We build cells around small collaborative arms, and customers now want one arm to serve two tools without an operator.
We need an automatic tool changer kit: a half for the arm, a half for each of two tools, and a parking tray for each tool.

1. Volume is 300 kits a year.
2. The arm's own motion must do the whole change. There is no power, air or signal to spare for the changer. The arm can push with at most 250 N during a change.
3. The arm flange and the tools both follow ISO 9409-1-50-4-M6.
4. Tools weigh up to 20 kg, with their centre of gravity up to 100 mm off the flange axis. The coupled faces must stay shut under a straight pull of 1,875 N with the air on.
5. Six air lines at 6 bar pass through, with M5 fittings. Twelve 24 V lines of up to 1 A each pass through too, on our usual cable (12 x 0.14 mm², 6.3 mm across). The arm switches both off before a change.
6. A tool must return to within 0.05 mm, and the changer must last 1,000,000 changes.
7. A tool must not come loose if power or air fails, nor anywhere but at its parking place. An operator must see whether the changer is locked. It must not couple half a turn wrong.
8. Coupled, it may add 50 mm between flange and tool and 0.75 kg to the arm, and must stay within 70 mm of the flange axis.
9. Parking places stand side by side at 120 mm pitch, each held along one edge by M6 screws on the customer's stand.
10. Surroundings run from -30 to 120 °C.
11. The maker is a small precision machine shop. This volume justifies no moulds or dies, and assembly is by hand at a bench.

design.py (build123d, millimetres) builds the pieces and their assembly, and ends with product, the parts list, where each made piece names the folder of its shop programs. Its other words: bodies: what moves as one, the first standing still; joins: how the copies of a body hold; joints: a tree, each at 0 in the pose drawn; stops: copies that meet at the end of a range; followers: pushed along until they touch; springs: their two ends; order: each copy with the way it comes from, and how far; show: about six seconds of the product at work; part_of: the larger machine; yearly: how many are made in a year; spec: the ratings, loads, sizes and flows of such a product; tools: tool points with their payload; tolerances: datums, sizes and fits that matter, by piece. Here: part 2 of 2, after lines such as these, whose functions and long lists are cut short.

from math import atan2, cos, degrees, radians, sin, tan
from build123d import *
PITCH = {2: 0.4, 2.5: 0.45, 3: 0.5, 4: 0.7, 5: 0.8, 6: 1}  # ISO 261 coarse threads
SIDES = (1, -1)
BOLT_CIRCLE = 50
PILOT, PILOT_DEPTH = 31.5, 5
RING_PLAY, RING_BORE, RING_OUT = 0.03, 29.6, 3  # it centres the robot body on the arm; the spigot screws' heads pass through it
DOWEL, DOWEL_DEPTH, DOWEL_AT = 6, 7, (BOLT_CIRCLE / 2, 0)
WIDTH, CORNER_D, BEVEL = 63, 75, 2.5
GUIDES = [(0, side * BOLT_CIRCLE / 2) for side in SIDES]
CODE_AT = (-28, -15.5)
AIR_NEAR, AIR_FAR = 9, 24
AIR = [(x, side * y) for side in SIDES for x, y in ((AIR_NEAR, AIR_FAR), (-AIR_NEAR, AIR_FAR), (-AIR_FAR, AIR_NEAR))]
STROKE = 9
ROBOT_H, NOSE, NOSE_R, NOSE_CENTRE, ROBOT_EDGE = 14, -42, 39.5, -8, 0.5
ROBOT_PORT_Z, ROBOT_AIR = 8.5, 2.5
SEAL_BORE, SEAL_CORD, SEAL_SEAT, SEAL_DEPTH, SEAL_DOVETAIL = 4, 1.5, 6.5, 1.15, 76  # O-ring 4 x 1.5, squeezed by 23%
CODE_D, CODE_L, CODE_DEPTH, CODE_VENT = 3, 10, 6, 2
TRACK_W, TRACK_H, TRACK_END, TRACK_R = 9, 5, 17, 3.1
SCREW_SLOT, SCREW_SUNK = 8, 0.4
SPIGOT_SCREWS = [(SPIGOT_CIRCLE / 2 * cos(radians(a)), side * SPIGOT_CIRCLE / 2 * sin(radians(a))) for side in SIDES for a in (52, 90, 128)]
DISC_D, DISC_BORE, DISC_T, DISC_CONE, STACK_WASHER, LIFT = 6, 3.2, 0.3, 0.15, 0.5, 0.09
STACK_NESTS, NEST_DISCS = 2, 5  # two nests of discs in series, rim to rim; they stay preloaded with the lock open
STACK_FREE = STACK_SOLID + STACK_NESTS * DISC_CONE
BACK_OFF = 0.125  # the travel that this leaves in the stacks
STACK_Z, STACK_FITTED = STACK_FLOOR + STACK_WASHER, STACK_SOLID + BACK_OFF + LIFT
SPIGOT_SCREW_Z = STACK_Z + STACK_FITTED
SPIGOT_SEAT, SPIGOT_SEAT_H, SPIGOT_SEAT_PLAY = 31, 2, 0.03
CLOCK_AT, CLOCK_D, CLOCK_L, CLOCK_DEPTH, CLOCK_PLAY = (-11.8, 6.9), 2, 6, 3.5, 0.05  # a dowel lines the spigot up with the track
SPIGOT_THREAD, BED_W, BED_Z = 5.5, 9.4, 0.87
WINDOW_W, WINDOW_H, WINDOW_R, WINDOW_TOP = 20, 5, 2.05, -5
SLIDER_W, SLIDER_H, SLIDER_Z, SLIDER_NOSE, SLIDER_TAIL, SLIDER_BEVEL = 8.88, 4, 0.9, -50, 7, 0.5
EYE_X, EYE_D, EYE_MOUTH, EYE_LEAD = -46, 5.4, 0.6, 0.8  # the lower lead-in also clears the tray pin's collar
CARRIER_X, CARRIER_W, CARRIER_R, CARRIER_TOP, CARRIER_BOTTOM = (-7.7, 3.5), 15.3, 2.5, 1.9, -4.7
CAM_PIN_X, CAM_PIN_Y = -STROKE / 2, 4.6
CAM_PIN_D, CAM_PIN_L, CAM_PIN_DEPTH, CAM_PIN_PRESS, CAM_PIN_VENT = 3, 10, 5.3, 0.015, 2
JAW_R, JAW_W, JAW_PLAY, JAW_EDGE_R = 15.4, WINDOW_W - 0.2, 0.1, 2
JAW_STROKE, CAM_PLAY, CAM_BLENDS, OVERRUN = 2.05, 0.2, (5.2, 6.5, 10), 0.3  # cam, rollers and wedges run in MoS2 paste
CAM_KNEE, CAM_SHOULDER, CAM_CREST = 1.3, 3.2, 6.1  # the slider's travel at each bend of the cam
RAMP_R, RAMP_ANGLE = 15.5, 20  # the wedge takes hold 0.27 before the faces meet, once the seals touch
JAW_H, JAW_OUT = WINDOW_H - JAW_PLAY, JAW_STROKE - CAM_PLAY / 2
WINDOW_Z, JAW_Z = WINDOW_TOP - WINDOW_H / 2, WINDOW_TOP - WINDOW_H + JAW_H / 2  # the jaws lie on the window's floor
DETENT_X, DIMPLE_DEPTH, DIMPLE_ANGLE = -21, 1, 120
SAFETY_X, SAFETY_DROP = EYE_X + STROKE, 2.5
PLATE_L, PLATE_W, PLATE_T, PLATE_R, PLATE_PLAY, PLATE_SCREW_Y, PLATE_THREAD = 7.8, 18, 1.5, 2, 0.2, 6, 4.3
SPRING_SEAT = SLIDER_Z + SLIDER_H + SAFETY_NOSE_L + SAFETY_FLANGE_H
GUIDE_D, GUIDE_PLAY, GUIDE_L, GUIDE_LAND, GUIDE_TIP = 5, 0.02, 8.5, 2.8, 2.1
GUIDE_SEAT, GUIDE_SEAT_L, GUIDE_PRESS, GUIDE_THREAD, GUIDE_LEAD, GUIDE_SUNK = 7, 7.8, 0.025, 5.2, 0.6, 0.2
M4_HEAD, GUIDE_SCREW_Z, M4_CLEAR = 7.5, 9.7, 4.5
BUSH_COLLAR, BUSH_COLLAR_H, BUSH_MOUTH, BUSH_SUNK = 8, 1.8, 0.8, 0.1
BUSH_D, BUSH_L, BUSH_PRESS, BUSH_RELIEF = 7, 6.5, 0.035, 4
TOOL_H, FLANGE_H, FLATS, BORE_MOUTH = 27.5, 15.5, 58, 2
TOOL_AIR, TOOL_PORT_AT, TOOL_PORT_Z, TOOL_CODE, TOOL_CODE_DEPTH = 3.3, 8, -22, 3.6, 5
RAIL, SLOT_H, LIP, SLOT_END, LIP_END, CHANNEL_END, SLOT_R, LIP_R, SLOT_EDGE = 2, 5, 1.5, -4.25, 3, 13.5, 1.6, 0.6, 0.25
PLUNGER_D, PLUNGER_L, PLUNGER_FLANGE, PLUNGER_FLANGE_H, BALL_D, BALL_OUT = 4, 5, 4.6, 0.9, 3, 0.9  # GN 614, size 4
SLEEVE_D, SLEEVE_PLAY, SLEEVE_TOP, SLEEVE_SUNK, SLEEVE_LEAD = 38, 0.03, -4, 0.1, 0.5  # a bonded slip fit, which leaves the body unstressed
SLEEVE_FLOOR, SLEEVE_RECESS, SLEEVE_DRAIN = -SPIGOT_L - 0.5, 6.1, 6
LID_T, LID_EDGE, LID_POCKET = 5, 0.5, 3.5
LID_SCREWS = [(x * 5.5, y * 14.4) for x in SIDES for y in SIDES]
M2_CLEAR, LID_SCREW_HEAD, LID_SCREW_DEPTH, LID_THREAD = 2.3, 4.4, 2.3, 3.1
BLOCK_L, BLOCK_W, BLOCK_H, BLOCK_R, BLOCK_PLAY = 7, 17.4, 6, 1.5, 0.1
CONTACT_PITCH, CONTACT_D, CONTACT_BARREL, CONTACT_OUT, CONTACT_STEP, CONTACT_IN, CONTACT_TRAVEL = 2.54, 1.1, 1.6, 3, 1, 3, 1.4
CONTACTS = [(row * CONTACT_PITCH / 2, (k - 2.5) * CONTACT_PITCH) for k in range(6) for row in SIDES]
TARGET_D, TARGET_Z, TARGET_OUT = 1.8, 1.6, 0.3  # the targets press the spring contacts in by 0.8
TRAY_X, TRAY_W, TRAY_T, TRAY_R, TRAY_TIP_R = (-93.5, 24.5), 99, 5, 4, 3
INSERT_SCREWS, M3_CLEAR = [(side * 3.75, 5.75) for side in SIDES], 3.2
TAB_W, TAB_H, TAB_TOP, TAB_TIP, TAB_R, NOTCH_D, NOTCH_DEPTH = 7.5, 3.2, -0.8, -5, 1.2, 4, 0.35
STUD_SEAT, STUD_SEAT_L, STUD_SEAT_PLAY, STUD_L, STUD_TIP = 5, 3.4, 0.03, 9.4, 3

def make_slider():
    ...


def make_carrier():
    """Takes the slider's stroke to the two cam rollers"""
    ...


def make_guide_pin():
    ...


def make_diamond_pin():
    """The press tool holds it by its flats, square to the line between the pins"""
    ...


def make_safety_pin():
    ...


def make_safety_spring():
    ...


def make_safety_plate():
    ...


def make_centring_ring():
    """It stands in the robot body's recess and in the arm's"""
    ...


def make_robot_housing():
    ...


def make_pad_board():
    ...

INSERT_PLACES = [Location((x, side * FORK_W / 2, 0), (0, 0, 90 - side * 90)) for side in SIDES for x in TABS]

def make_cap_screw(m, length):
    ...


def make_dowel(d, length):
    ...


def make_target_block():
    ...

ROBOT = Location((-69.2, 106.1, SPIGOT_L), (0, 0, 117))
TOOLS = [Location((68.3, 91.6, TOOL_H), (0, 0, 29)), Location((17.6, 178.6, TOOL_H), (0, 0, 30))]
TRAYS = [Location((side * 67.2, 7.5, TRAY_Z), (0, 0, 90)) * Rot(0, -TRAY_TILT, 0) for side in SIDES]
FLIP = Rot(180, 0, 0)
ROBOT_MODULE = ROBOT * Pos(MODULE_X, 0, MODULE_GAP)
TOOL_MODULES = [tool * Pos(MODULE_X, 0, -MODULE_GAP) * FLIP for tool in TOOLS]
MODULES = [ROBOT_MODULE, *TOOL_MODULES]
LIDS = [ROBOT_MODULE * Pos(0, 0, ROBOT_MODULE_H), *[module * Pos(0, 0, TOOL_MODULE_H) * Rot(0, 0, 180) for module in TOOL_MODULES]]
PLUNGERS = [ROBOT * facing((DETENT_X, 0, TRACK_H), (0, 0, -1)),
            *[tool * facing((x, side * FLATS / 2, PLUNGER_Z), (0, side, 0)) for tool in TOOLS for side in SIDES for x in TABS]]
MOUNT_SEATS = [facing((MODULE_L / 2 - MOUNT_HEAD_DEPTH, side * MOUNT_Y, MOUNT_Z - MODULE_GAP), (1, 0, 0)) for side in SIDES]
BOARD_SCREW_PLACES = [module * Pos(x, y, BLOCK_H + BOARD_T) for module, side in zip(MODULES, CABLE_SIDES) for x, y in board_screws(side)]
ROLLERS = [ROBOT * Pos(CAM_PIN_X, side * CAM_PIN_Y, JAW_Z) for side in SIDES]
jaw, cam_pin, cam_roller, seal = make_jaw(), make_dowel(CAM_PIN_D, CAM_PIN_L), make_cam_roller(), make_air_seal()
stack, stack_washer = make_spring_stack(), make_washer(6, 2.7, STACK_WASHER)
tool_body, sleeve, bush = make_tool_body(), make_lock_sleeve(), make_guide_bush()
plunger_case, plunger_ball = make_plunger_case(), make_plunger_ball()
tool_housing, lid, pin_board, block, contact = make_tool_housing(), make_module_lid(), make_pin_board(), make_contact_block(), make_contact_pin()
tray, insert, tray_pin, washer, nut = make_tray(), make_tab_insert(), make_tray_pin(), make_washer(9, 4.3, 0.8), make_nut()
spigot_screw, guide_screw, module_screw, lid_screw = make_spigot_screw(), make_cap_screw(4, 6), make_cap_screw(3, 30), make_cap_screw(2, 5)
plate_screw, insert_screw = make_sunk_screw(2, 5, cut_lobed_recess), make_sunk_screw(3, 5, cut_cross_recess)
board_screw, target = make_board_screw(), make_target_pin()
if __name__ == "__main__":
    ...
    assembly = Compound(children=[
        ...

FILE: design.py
        *[ROBOT * Pos(x, y, STACK_Z) * stack for x, y in SPIGOT_SCREWS],  # Disc spring stack
        *[ROBOT * Pos(x, y, SPIGOT_SCREW_Z) * spigot_screw for x, y in SPIGOT_SCREWS],  # Spigot screw
        ROBOT * Pos(0, 0, SLIDER_Z) * make_slider(),  # Slider-1
        ROBOT * Pos(0, 0, CARRIER_BOTTOM) * make_carrier(),  # Carrier-1
        ROBOT * Pos(0, 0, SLIDER_Z + SLIDER_H - SCREW_SUNK) * make_cap_screw(4, 8),  # Carrier screw-1
        *[ROBOT * Pos(CAM_PIN_X, side * CAM_PIN_Y, CARRIER_BOTTOM + CAM_PIN_DEPTH - CAM_PIN_L) * cam_pin for side in SIDES],  # Cam pin
        *[place * cam_roller for place in ROLLERS],  # Cam roller
        *[ROBOT * Pos(0, 0, JAW_Z) * Rot(turn, 0, 0) * jaw for turn in (0, 180)],  # Lock jaw
        ROBOT * Pos(*GUIDES[0]) * make_guide_pin(),  # Guide pin-1
        ROBOT * Pos(*GUIDES[1]) * make_diamond_pin(),  # Diamond pin-1
        *[ROBOT * Pos(x, y, GUIDE_SCREW_Z) * guide_screw for x, y in GUIDES],  # Guide screw
        ROBOT * Pos(*CODE_AT, CODE_DEPTH - CODE_L) * make_dowel(CODE_D, CODE_L),  # Coding pin-1
        *[ROBOT * Pos(x, y, SEAL_DEPTH - SEAL_CORD / 2) * seal for x, y in AIR],  # Air seal
        ROBOT * Pos(SAFETY_X, 0, SLIDER_Z + SLIDER_H) * make_safety_pin(),  # Safety pin-1
        ROBOT * Pos(SAFETY_X, 0, SPRING_SEAT) * make_safety_spring(),  # Safety spring-1
        ROBOT * Pos(SAFETY_X, 0, ROBOT_H) * make_safety_plate(),  # Safety plate-1
        *[ROBOT * Pos(SAFETY_X, side * PLATE_SCREW_Y, ROBOT_H) * plate_screw for side in SIDES],  # Plate screw
        ROBOT * Pos(0, 0, ROBOT_H - PILOT_DEPTH) * make_centring_ring(),  # Centring ring-1
        *[tool * tool_body for tool in TOOLS],  # Tool body
        *[tool * sleeve for tool in TOOLS],  # Lock sleeve
        *[tool * Pos(x, y, -BUSH_SUNK) * bush for tool in TOOLS for x, y in GUIDES],  # Guide bush
        *[place * plunger_case for place in PLUNGERS],  # Plunger case
        *[place * plunger_ball for place in PLUNGERS],  # Plunger ball
        ROBOT_MODULE * make_robot_housing(),  # Robot module housing-1
        ROBOT_MODULE * Pos(0, 0, BLOCK_H) * make_pad_board(),  # Pad board-1
        ROBOT_MODULE * make_target_block(),  # Target block-1
        *[ROBOT_MODULE * Pos(x, -y, TARGET_Z) * target for x, y in CONTACTS],  # Target pin
        *[module * tool_housing for module in TOOL_MODULES],  # Tool module housing
        *[module * Pos(0, 0, BLOCK_H) * pin_board for module in TOOL_MODULES],  # Pin board
        *[module * block for module in TOOL_MODULES],  # Contact block
        *[module * Pos(x, y) * contact for module in TOOL_MODULES for x, y in CONTACTS],  # Contact pin
        *[place * board_screw for place in BOARD_SCREW_PLACES],  # Board screw
        *[module * seat * module_screw for module in MODULES for seat in MOUNT_SEATS],  # Module screw
        *[place * lid for place in LIDS],  # Module lid
        *[place * Pos(x, y, LID_T - LID_SCREW_DEPTH) * lid_screw for place in LIDS for x, y in LID_SCREWS],  # Lid screw
        *[place * tray for place in TRAYS],  # Tray
        *[place * seat * insert for place in TRAYS for seat in INSERT_PLACES],  # Tab insert
        *[place * seat * Pos(x, y) * insert_screw for place in TRAYS for seat in INSERT_PLACES for x, y in INSERT_SCREWS],  # Insert screw
        *[place * Pos(EYE_X, 0) * tray_pin for place in TRAYS],  # Tray pin
        *[place * Pos(EYE_X, 0, -TRAY_T) * FLIP * washer for place in TRAYS],  # Tray washer
        *[place * Pos(EYE_X, 0, -TRAY_T - 0.8) * FLIP * nut for place in TRAYS],  # Tray nut
    ])


# ---------------------------------------------------------------- the product

def made(folder, material, finish, **more):
    return {"folder": folder, "material": material, "finish": finish, **more}


def thread(male, d, start, end):
    return {"male": male, "d": d, "pitch": PITCH[d], "from": [0, 0, start], "to": [0, 0, end]}


ALUMINIUM, BLACK, BRIGHT = "aluminium 7075-T6", "black anodised", "stainless steel"
PLUNGER = "ball spring plunger GN 614 size 4, stainless, 2.5 to 6 N"
CONTACT_BLOCK = "spring contact block 2 x 6, 2.54 pitch, hard gold 0.76 um on nickel, 30 V 2 A"
TARGET_BLOCK = "target contact block 2 x 6, 2.54 pitch, hard gold 0.76 um on nickel, 30 V 2 A"
PIECES = {
    "Robot body": made("robot_body", ALUMINIUM, BLACK),
    "Spigot": made("spigot", "stainless steel 420", BRIGHT),
    "Slider": made("slider", "stainless steel 420", BRIGHT),
    "Carrier": made("carrier", "alloy steel 42CrMo4", "blackened steel"),
    "Cam roller": made("cam_roller", "bearing steel 100Cr6", "steel"),
    "Lock jaw": made("lock_jaw", "tool steel O1", "steel"),
    "Guide pin": made("guide_pin", "stainless steel 420", BRIGHT),
    "Diamond pin": made("diamond_pin", "stainless steel 420", BRIGHT),
    "Safety pin": made("safety_pin", "brass C360", "brass"),
    "Safety spring": made("safety_spring", "stainless steel 304", BRIGHT),
    "Safety plate": made("safety_plate", "stainless steel 304", BRIGHT),
    "Centring ring": made("centring_ring", "brass C360", "brass"),
    "Tool body": made("tool_body", ALUMINIUM, BLACK),
    "Lock sleeve": made("lock_sleeve", "alloy steel 42CrMo4", "blackened steel"),
    "Guide bush": made("guide_bush", "stainless steel 420", BRIGHT),
    "Robot module housing": made("robot_housing", "aluminium 6061-T6", BLACK),
    "Tool module housing": made("tool_housing", "aluminium 6061-T6", BLACK),
    "Module lid": made("module_lid", "aluminium 6061-T6", BLACK),
    "Pad board": made("pad_board", "FR4", "green"),
    "Pin board": made("pin_board", "FR4", "green"),
    "Tray": made("tray", ALUMINIUM, BLACK),
    "Tab insert": made("tab_insert", ALUMINIUM, BLACK),
    "Tray pin": made("tray_pin", "stainless steel 420", BRIGHT, threads=[thread(True, 4, -TRAY_T, -STUD_L)]),
    # Every screw and nut is set with medium thread lock; slider, carrier, rollers, jaws, the spigot's seat and its springs are greased.
    "Spigot screw": {"bought": "hexalobular cheese head screw ISO 14580 M2.5x8, A2-70", "material": BRIGHT, "finish": BRIGHT,
                     "threads": [thread(True, 2.5, 0, -8)]},  # with a locking patch to DIN 267-28, which keeps its setting
    "Disc spring stack": {"bought": f"disc springs DIN EN 16983 6 x 3.2 x 0.3, ready stacked {NEST_DISCS} parallel x {STACK_NESTS} in series, {STACK_FREE:g} free, 480 N at 0.175",
                          "material": "spring steel", "finish": "blackened steel", "grams": 0.48},
    "Stack washer": {"bought": "ISO7089 M2.5", "finish": "steel"},  # hardened, 300 HV
    "Spigot dowel": {"bought": "ISO2338 2x6"},
    "Carrier screw": {"bought": "ISO4762 M4x8", "finish": BRIGHT},
    "Guide screw": {"bought": "ISO4762 M4x6", "finish": BRIGHT},
    "Module screw": {"bought": "ISO4762 M3x30", "finish": BRIGHT},
    "Lid screw": {"bought": "ISO4762 M2x5", "finish": BRIGHT},
    "Board screw": {"bought": "ISO7045 M2x5", "finish": BRIGHT},
    "Plate screw": {"bought": "countersunk hexalobular screw ISO 14581 M2x5", "material": BRIGHT, "finish": BRIGHT,
                    "threads": [thread(True, 2, -1.2, -5)]},
    "Insert screw": {"bought": "countersunk cross screw ISO 7046 M3x5", "material": BRIGHT, "finish": BRIGHT,
                     "threads": [thread(True, 3, -1.6, -5)]},
    "Tray washer": {"bought": "ISO7089 M4", "finish": BRIGHT},
    "Tray nut": {"bought": "ISO4032 M4", "finish": BRIGHT},
    "Cam pin": {"bought": "hardened and ground dowel pin ISO 8734 3 m6 x 10, 60 HRC", "material": "bearing steel 100Cr6", "finish": "steel"},
    "Coding pin": {"bought": "ISO2338 3x10"},
    "Air seal": {"bought": "ORING 4x1.5", "material": "rubber FKM"},  # a low-temperature grade, 70 Shore A
    "Plunger case": {"bought": PLUNGER, "material": BRIGHT, "finish": BRIGHT, "grams": 0.3},
    "Plunger ball": {"bought": PLUNGER, "material": BRIGHT, "finish": "chrome", "grams": 0.1},
    "Contact block": {"bought": CONTACT_BLOCK, "material": "PPS-GF40", "finish": "#e4e0d8 plastic", "grams": 1.2},
    "Contact pin": {"bought": CONTACT_BLOCK, "material": "brass", "finish": "gold", "grams": 0.08},
    "Target block": {"bought": TARGET_BLOCK, "material": "PPS-GF40", "finish": "#e4e0d8 plastic", "grams": 0.6},
    "Target pin": {"bought": TARGET_BLOCK, "material": "brass", "finish": "gold", "grams": 0.09},
}


def copies(name, first, last=None):
    return [f"{name}-{k}" for k in range(first, (last or first) + 1)]


def point(place, x, y, z):
    return (place * Pos(x, y, z)).position


def way(place, x, y, z):
    return point(place, x, y, z) - place.position


def module_copies(k):
    return [f"Module lid-{k}", *copies("Lid screw", 4 * k - 3, 4 * k), *copies("Module screw", 2 * k - 1, 2 * k), *copies("Board screw", 2 * k - 1, 2 * k)]


def tool_copies(k):
    return [f"Tool body-{k}", f"Lock sleeve-{k}", *copies("Guide bush", 2 * k - 1, 2 * k), *copies("Plunger case", 4 * k - 2, 4 * k + 1),
            f"Tool module housing-{k}", f"Pin board-{k}", f"Contact block-{k}", *module_copies(k + 1)]


def tray_copies(k):
    return [f"Tray-{k}", *copies("Tab insert", 4 * k - 3, 4 * k), *copies("Insert screw", 8 * k - 7, 8 * k),
            f"Tray pin-{k}", f"Tray washer-{k}", f"Tray nut-{k}"]


def put(names, place, direction, travel):
    return {"put": names, "from": way(place, *direction), "travel": travel}


UP, DOWN = (0, 0, 1), (0, 0, -1)


def plunger_step(k):
    return put([f"Plunger case-{k}", f"Plunger ball-{k}"], PLUNGERS[k - 1], UP, 15)


def module_groups(k, housing, board, contacts):
    """Solders the board of module k, and screws it into its housing."""
    module = MODULES[k - 1]
    return [{"group": f"contacts {k}", "steps": [{"put": [board]}, put(contacts, module, DOWN, 10)]},
            {"group": f"module {k}", "steps": [{"put": [housing]}, put([f"@contacts {k}"], module, UP, 20),
                                               put(copies("Board screw", 2 * k - 1, 2 * k), module, UP, 14)]}]


def closing_steps(k):
    """Bolts module k to its half and shuts it."""
    module = MODULES[k - 1]
    return [put([f"@module {k}"], module, (1, 0, 0), 15), put(copies("Module screw", 2 * k - 1, 2 * k), module, (1, 0, 0), 36),
            put([f"Module lid-{k}"], module, UP, 15), put(copies("Lid screw", 4 * k - 3, 4 * k), module, UP, 12)]


def robot_half_steps():
    return [
        {"group": "carrier", "steps": [{"put": ["Carrier-1"]}, put(copies("Cam pin", 1, 2), ROBOT, DOWN, 10)]},
        *[{"group": f"jaw {k}", "steps": [{"put": [f"Lock jaw-{k}"]}, put([f"Cam roller-{k}"], ROBOT, (0, 0, side), 8)]} for k, side in enumerate(SIDES, 1)],
        {"group": "lock", "steps": [{"put": ["Spigot-1"]}, put(["@jaw 1"], ROBOT, (0, 1, 0), 20), put(["@jaw 2"], ROBOT, (0, -1, 0), 20),
                                    put(["@carrier"], ROBOT, UP, 15), put(["Spigot dowel-1"], ROBOT, UP, 6)]},
        *module_groups(1, "Robot module housing-1", "Pad board-1", ["Target block-1", *copies("Target pin", 1, 12)]),
        {"put": ["Robot body-1"]}, plunger_step(1), put(["Coding pin-1"], ROBOT, DOWN, 10), put(["Guide pin-1", "Diamond pin-1"], ROBOT, DOWN, 12),
        put(copies("Guide screw", 1, 2), ROBOT, UP, 14), put(["Slider-1"], ROBOT, DOWN, 12), put(["@lock"], ROBOT, DOWN, 15),
        *[put(copies(name, 1, 6), ROBOT, UP, 20) for name in ("Stack washer", "Disc spring stack", "Spigot screw")], put(["Carrier screw-1"], ROBOT, UP, 20),
        put(["Safety pin-1"], ROBOT, UP, 12), put(["Safety spring-1"], ROBOT, UP, 10), put(["Safety plate-1"], ROBOT, UP, 8),
        put(copies("Plate screw", 1, 2), ROBOT, UP, 8), put(copies("Air seal", 1, 6), ROBOT, DOWN, 5),
        put(["Centring ring-1"], ROBOT, UP, 12), *closing_steps(1),
    ]


def tool_half_steps(k):
    tool = TOOLS[k - 1]
    return [
        *module_groups(k + 1, f"Tool module housing-{k}", f"Pin board-{k}", [f"Contact block-{k}", *copies("Contact pin", 12 * k - 11, 12 * k)]),
        {"put": [f"Tool body-{k}"]}, put([f"Lock sleeve-{k}"], tool, DOWN, 28), put(copies("Guide bush", 2 * k - 1, 2 * k), tool, UP, 10),
        *[plunger_step(n) for n in range(4 * k - 2, 4 * k + 2)], *closing_steps(k + 1),
    ]


def tray_steps(k):
    tray = TRAYS[k - 1]
    return [{"put": [f"Tray-{k}"]}, put(copies("Tab insert", 4 * k - 3, 4 * k), tray, UP, 8), put(copies("Insert screw", 8 * k - 7, 8 * k), tray, UP, 8),
            put([f"Tray pin-{k}"], tray, UP, 12), put([f"Tray washer-{k}"], tray, DOWN, 8), put([f"Tray nut-{k}"], tray, DOWN, 8)]


UNITS = {"tool half 2": tool_half_steps(2), "tool half 1": tool_half_steps(1), "robot half": robot_half_steps(),
         "tray 1": tray_steps(1), "tray 2": tray_steps(2)}
ORDER = [*[step for steps in UNITS.values() for step in steps if "group" in step],
         *[{"group": name, "steps": [step for step in steps if "group" not in step]} for name, steps in UNITS.items()],
         *[{"put": [f"@{name}"], "from": UP, "travel": 40} for name in UNITS]]

BODIES = {
    "tray 2": tray_copies(2),
    "tray 1": tray_copies(1),
    **{f"tool half {k}": tool_copies(k) for k in (1, 2)},
    "robot half": ["Robot body-1", *copies("Stack washer", 1, 6), *copies("Disc spring stack", 1, 6),
                   "Guide pin-1", "Diamond pin-1", *copies("Guide screw", 1, 2), "Coding pin-1", *copies("Air seal", 1, 6),
                   "Safety plate-1", "Safety spring-1", *copies("Plate screw", 1, 2), "Plunger case-1", "Centring ring-1",
                   "Robot module housing-1", "Pad board-1", "Target block-1", *copies("Target pin", 1, 12), *module_copies(1)],
    "spigot": ["Spigot-1", "Spigot dowel-1", *copies("Spigot screw", 1, 6)],
    "slider": ["Slider-1", "Carrier-1", "Carrier screw-1", *copies("Cam pin", 1, 2)],
    **{f"roller {k}": [f"Cam roller-{k}"] for k in (1, 2)},
    **{f"jaw {k}": [f"Lock jaw-{k}"] for k in (1, 2)},
    "safety pin": ["Safety pin-1"],
    **{f"ball {k}": [f"Plunger ball-{k}"] for k in range(1, 10)},
    **{f"contact {k}": [f"Contact pin-{k}"] for k in range(1, 25)},
}


def screw_move(start, end):
    """The one turn about, and slide along, a rising axis that takes a unit from start to end."""
    axis = (way(end, 1, 0, 0) - way(start, 1, 0, 0)).cross(way(end, 0, 1, 0) - way(start, 0, 1, 0)).normalized()
    axis = axis if axis.Z > 0 else -axis
    before, after = (axis.cross(way(place, 1, 0, 0)) for place in (start, end))
    turn = degrees(atan2(axis.dot(before.cross(after)), before.dot(after)))
    shift = end.position - start.position
    across = shift - axis * shift.dot(axis)
    return {"at": start.position + across / 2 + axis.cross(across) / (2 * tan(radians(turn / 2))), "axis": axis}, shift.dot(axis), turn


# In use a stand holds the tray, and the arm, ARM_REACH from its base, carries the halves; neither belongs to the kit.
PARKED, LIFTED, APART, ARM_REACH = 30, 70, 45, 1300
TRAY_AXIS, TRAY_RISE, TRAY_TURN = screw_move(TRAYS[0], TOOLS[0] * Pos(0, 0, PARKED - RAIL - TAB_TOP))
MATE_AXIS, MATED, MATE_TURN = screw_move(ROBOT, TOOLS[0])
ARM_TURN = -degrees(STROKE / ARM_REACH)


def slide(name, on, place, direction, travel, **more):
    return {"name": name, "type": "slide", "on": on, "moves": name, "at": place.position, "axis": way(place, *direction), "range": [0, travel], **more}

JOINTS = [
    {"name": "stand", "type": "turn-slide", "on": "tray 2", "moves": "tray 1", **TRAY_AXIS,
     "range": {"slide": [0, TRAY_RISE], "turn": [TRAY_TURN, 0]}, "loose": True, "after": {"stand.slide": TRAY_RISE, "arm.slide": LIFTED}},
    {"name": "arm", "type": "turn-slide", "on": "tray 2", "moves": "tool half 1", "at": point(TOOLS[0], -20, ARM_REACH, 0), "axis": UP,
     "range": {"slide": [0, LIFTED], "turn": [-10, 0]}, "loose": True, "after": {"arm.slide": LIFTED}},
    # The arm brings the robot half over the tool half, and lowers it straight onto the guide bushes
    {"name": "mating", "type": "turn-slide", "on": "tool half 1", "moves": "robot half", **MATE_AXIS,
     "range": {"slide": [0, APART], "turn": [MATE_TURN, 0]}, "loose": True, "after": {"mating.slide": APART}},
    slide("tool half 2", "tray 2", TOOLS[1], UP, PARKED, loose=True),
    slide("slider", "robot half", ROBOT * Pos(0, 0, SLIDER_Z + SLIDER_H / 2), (1, 0, 0), STROKE, holds_by=["Plunger ball-1", "Slider-1"]),
    *[{"name": f"roller {k}", "type": "hinge", "on": "slider", "moves": f"roller {k}", "at": place.position, "axis": UP} for k, place in enumerate(ROLLERS, 1)],
    slide("spigot", "robot half", ROBOT * Pos(0, 0, SPIGOT_SEAT_H / 2), DOWN, LIFT + BACK_OFF),
    *[slide(f"jaw {k}", "spigot", ROBOT * Pos(0, side * JAW_R / 2, JAW_Z), (0, side, 0), JAW_STROKE) for k, side in enumerate(SIDES, 1)],
    slide("safety pin", "robot half", ROBOT * Pos(SAFETY_X, 0, SPRING_SEAT), DOWN, SAFETY_DROP),
    *[slide(f"ball {k}", "robot half" if k == 1 else f"tool half {(k + 2) // 4}", place, DOWN, BALL_OUT) for k, place in enumerate(PLUNGERS, 1)],
    *[slide(f"contact {12 * k + n}", f"tool half {k + 1}", module * Pos(x, y), UP, CONTACT_TRAVEL)
      for k, module in enumerate(TOOL_MODULES) for n, (x, y) in enumerate(CONTACTS, 1)],
]
JOINS = [
    *[[part, "Robot body-1", "press"] for part in ("Guide pin-1", "Diamond pin-1", "Coding pin-1", "Plunger case-1")],
    *[[pin, "Carrier-1", "press"] for pin in copies("Cam pin", 1, 2)],
    *[[seal, "Robot body-1", "press"] for seal in copies("Air seal", 1, 6)],  # squeezed into their dovetails
    *[[part, f"Tool body-{k}", "press"] for k in (1, 2)
      for part in (*copies("Guide bush", 2 * k - 1, 2 * k), *copies("Plunger case", 4 * k - 2, 4 * k + 1))],
    *[[f"Lock sleeve-{k}", f"Tool body-{k}", "glue"] for k in (1, 2)],  # retaining compound; the lock's load goes into the shoulder
    ["Centring ring-1", "Robot body-1", "glue"],  # two spots of thread lock, clear of the disc springs
    *[[part, "Pad board-1", "solder"] for part in ("Target block-1", *copies("Target pin", 1, 12))],
    *[[f"Contact block-{k}", f"Pin board-{k}", "solder"] for k in (1, 2)],
]
FOLLOWERS = [
    *[{"joint": f"jaw {k}", "between": [f"Lock jaw-{k}", f"Cam roller-{k}"], "pushed": True} for k in (1, 2)],
    {"joint": "spigot", "between": ["Lock jaw-1", "Lock sleeve-1"], "toward": -1},
    {"joint": "safety pin", "between": ["Safety pin-1", "Slider-1", "Tray pin-1"], "toward": 1},
    {"joint": "ball 1", "between": ["Plunger ball-1", "Slider-1"], "toward": -1},
    *[{"joint": f"ball {k + 1}", "between": [f"Plunger ball-{k + 1}", f"Tab insert-{k}"], "toward": -1} for k in range(1, 9)],
    *[{"joint": f"contact {k}", "between": [f"Contact pin-{k}", f"Target pin-{(k - 1) % 12 + 1}"], "toward": -1} for k in range(1, 25)],
]


def stroke_to(travel, seconds):
    """The tray pin holds the slider while the arm moves; past the cam's knee, the jaws pull the spigot against its springs."""
    return {"move": {"arm.turn": ARM_TURN * travel / STROKE, "slider": travel}, "seconds": seconds, "steady": True}


SHOW = [
    {"move": {"arm.slide": LIFTED, "arm.turn": ARM_TURN, "stand.slide": TRAY_RISE, "mating.slide": APART}, "seconds": 0.6},
    {"move": {"stand.turn": TRAY_TURN, "mating.turn": MATE_TURN}, "seconds": 0.8},
    {"move": {"arm.slide": PARKED}, "seconds": 0.4},
    {"move": {"arm.turn": 0}, "seconds": 0.3},  # the tool half is parked
    {"move": {"mating.slide": MATED}, "seconds": 0.7},
    stroke_to(CAM_KNEE, 0.5), stroke_to(STROKE, 0.9),  # locked
    {"move": {"arm.slide": PARKED + SAFETY_DROP}, "seconds": 0.3},  # the safety pin follows the tray pin into the slider's eye
    {"move": {"arm.slide": LIFTED}, "seconds": 0.7},
    {"move": {"arm.slide": PARKED + SAFETY_DROP}, "seconds": 0.5},
    {"move": {"arm.slide": PARKED}, "seconds": 0.3},
    stroke_to(CAM_KNEE, 0.6), stroke_to(0, 0.4),
    {"move": {"mating.slide": APART}, "seconds": 0.6},
]

TENSION, PARTING, PAYLOAD = 1875, 350, 20  # newtons rated, newtons of the seals and the air at 6 bar, kilograms
CLAMP, LOCKING = 2870, 300  # newtons of the six stacks when locked, and on the slider with tired grease
JAW_LOAD = max(CLAMP, TENSION + PARTING) / 2
TORQUE = 20000  # N mm about the flange axis, on the guide pins: the payload 100 off the axis
TOOL_PORTS = [(x / AIR_NEAR * TOOL_PORT_AT, y / AIR_FAR * (FLATS / 2 - 1)) if abs(x) == AIR_NEAR else (1 - FLATS / 2, y / AIR_NEAR * TOOL_PORT_AT) for x, y in AIR]

# The modules pass twelve lines of 30 V and 1 A from the arm to the tool: the user's cable, soldered to the pad board, target pin,
# spring contact, pin board, and the tool's cable, soldered to it; pole for pole, each contact rated 2 A. The two cables are the user's.
# The arm supplies and fuses the 24 V, and switches it and the air off before a change.
product = {
    "name": "Automatic tool changer kit, size 63",
    "yearly": 300,
    "part_of": "robot arm",
    "pieces": PIECES,
    "bodies": BODIES,
    "joins": JOINS,
    "joints": JOINTS,
    "followers": FOLLOWERS,
    "stops": [{"joint": "slider", "at": at, "between": ["Carrier-1", "Spigot-1"]} for at in (0, STROKE)]
    + [{"joint": "spigot", "at": 0, "between": ["Spigot-1", "Robot body-1"]},
       {"joint": "safety pin", "at": SAFETY_DROP, "between": ["Safety pin-1", "Robot body-1"]}],
    "springs": [{"copy": "Safety spring-1", "from": ["robot half", point(ROBOT, SAFETY_X, 0, ROBOT_H - PLATE_T)],
                 "to": ["safety pin", point(ROBOT, SAFETY_X, 0, SPRING_SEAT)]}]
    + [{"copy": f"Disc spring stack-{k}", "from": ["robot half", point(ROBOT, x, y, STACK_Z)], "to": ["spigot", point(ROBOT, x, y, SPIGOT_SCREW_Z)]}
       for k, (x, y) in enumerate(SPIGOT_SCREWS, 1)],
    "tools": [{"on": "Tool body-1", "at": point(TOOLS[0], 0, 0, -TOOL_H), "payload_kg": PAYLOAD}],
    # The fits of ISO 9409-1-50-4-M6, the seats that locate one half on the other, the slider's track, and the chain that sets LIFT:
    # the spigot's seat, the window's floor, the sleeve's shoulder, the ground wedge and lip, and the cam. The spigot's top is ground to suit
    # its own body and jaws, for LIFT within 0.01 on a master tool half.
    "tolerances": {
        "Robot body": {"general": "ISO 2768-mK", "datums": [[0, WIDTH / 2 - 2, 0], [0, 0, SPIGOT_SEAT_H / 2]], "features": [
            {"at": [0, 0, ROBOT_H - 2], "d": PILOT, "size": "H7", "position": 0.04}, {"at": [*DOWEL_AT, ROBOT_H - 2], "d": DOWEL, "size": "H7"},
            *[{"at": [x, y, GUIDE_SEAT_L / 2], "d": GUIDE_SEAT, "size": "H7", "position": 0.02} for x, y in GUIDES],
            {"at": [0, 0, SPIGOT_SEAT_H / 2], "d": SPIGOT_SEAT, "size": "H7"}, {"at": [0, CAM_PIN_Y + 4, SPIGOT_SEAT_H], "place": 0.02},
            {"at": [*CLOCK_AT, SPIGOT_SEAT_H + 1], "d": CLOCK_D + CLOCK_PLAY, "size": "H8", "position": 0.03},
            {"at": [DETENT_X - 6, 0, TRACK_H], "place": 0.03}, *[{"at": [DETENT_X, side * TRACK_W / 2, TRACK_H / 2], "place": 0.02} for side in SIDES]]},
        "Centring ring": {"general": "ISO 2768-mK", "datums": [[(PILOT + RING_BORE) / 4, 0, 0]], "features": [
            {"at": [0, 0, PILOT_DEPTH], "d": PILOT - RING_PLAY, "size": "h7"}]},
        "Spigot": {"general": "ISO 2768-mK", "datums": [[0, CAM_PIN_Y + 4, SPIGOT_SEAT_H], [(SPIGOT_SEAT - SPIGOT_SEAT_PLAY) / 2, 0, BED_Z / 2]], "features": [
            {"at": [0, 0, BED_Z / 2], "d": SPIGOT_SEAT - SPIGOT_SEAT_PLAY, "size": "h7"}, {"at": [*CLOCK_AT, 0], "d": CLOCK_D, "size": "H7", "position": 0.03},
            {"at": [0, 0, WINDOW_TOP - WINDOW_H], "place": 0.02}, {"at": [0, CAM_PIN_Y + 5, WINDOW_TOP], "place": 0.04},
            {"at": [CARRIER_X[0] - 4, 0, BED_Z], "place": 0.03}]},
        "Slider": {"general": "ISO 2768-mK", "datums": [[DETENT_X, 0, 0], [DETENT_X, -SLIDER_W / 2, SLIDER_H / 2]], "features": [
            {"at": [DETENT_X / 2, 0, SLIDER_H], "place": 0.01}, {"at": [DETENT_X, SLIDER_W / 2, SLIDER_H / 2], "place": 0.03}]},
        "Lock jaw": {"general": "ISO 2768-fH", "datums": [[0, JAW_R - 5, -JAW_H / 2]], "features": [{"at": [0, JAW_R - 5, JAW_H / 2], "place": 0.01}]},
        "Tool body": {"general": "ISO 2768-mK", "datums": [[-WIDTH / 2 + 2, 0, 0], [0, 0, SLEEVE_TOP + 1]], "features": [
            {"at": [0, 0, SLEEVE_FLOOR], "d": SLEEVE_D, "size": "H7", "position": 0.04},
            {"at": [(PILOT + SLEEVE_D) / 4, 0, SLEEVE_TOP], "place": 0.02}, {"at": [*DOWEL_AT, 2 - TOOL_H], "d": DOWEL, "size": "H7"},
            *[{"at": [x, y, 2 - BUSH_L], "d": BUSH_D, "size": "H7", "position": 0.02} for x, y in GUIDES]]},
        "Lock sleeve": {"general": "ISO 2768-fH", "datums": [[(PILOT + SLEEVE_D) / 4, 0, SLEEVE_TOP], [(SLEEVE_D - SLEEVE_PLAY) / 2, 0, SLEEVE_FLOOR]], "features": [
            {"at": [0, 0, SLEEVE_FLOOR - 2], "d": SLEEVE_D - SLEEVE_PLAY, "size": "h7"}, {"at": [0, 0, 3 - TOOL_H], "d": PILOT, "size": "H7", "position": 0.02}]},
    },
    "order": ORDER,
    "show": SHOW,
    "spec": {
        "grams": 1040,
        "volts": 24,
        "celsius": [-30, 120],  # still to be tested at both ends
        "mates": [["Robot body-1", "PCD 50"], ["Tool body-1", "PCD 50"], ["Robot body-1", "M5"], ["Tool body-1", "M5"]],
        "loads": [{"on": f"Lock jaw-{k}", "newtons": JAW_LOAD, "way": DOWN, "at": point(ROBOT, 0, side * RAMP_R, WINDOW_TOP)}
                  for k, side in enumerate(SIDES, 1)]
        + [{"on": "Lock sleeve-1", "newtons": 2 * JAW_LOAD, "way": UP}, {"joint": "slider", "newtons": LOCKING}]
        + [{"on": pin, "newtons": TORQUE / BOLT_CIRCLE, "way": way(ROBOT, side, 0, 0), "at": point(ROBOT, 0, side * BOLT_CIRCLE / 2, 1 - GUIDE_LAND)}
           for pin, side in zip(("Guide pin-1", "Diamond pin-1"), SIDES)]
        + [{"on": tab, "newtons": (10 * PAYLOAD + PARTING) / 4, "way": DOWN} for tab in copies("Tab insert", 1, 4)],
        "flows": [{"of": "air", "bar": 6, "bore": ROBOT_AIR, "in": point(ROBOT, x, (WIDTH / 2 - 1) * y / abs(y), ROBOT_PORT_Z),
                   "out": point(ROBOT, x, y, SEAL_DEPTH)} for x, y in AIR]
        + [{"of": "air", "bar": 6, "bore": ROBOT_AIR, "in": point(TOOLS[0], *inlet, -1), "out": point(TOOLS[0], *port, TOOL_PORT_Z)}
           for inlet, port in zip(AIR, TOOL_PORTS)],
    },
}
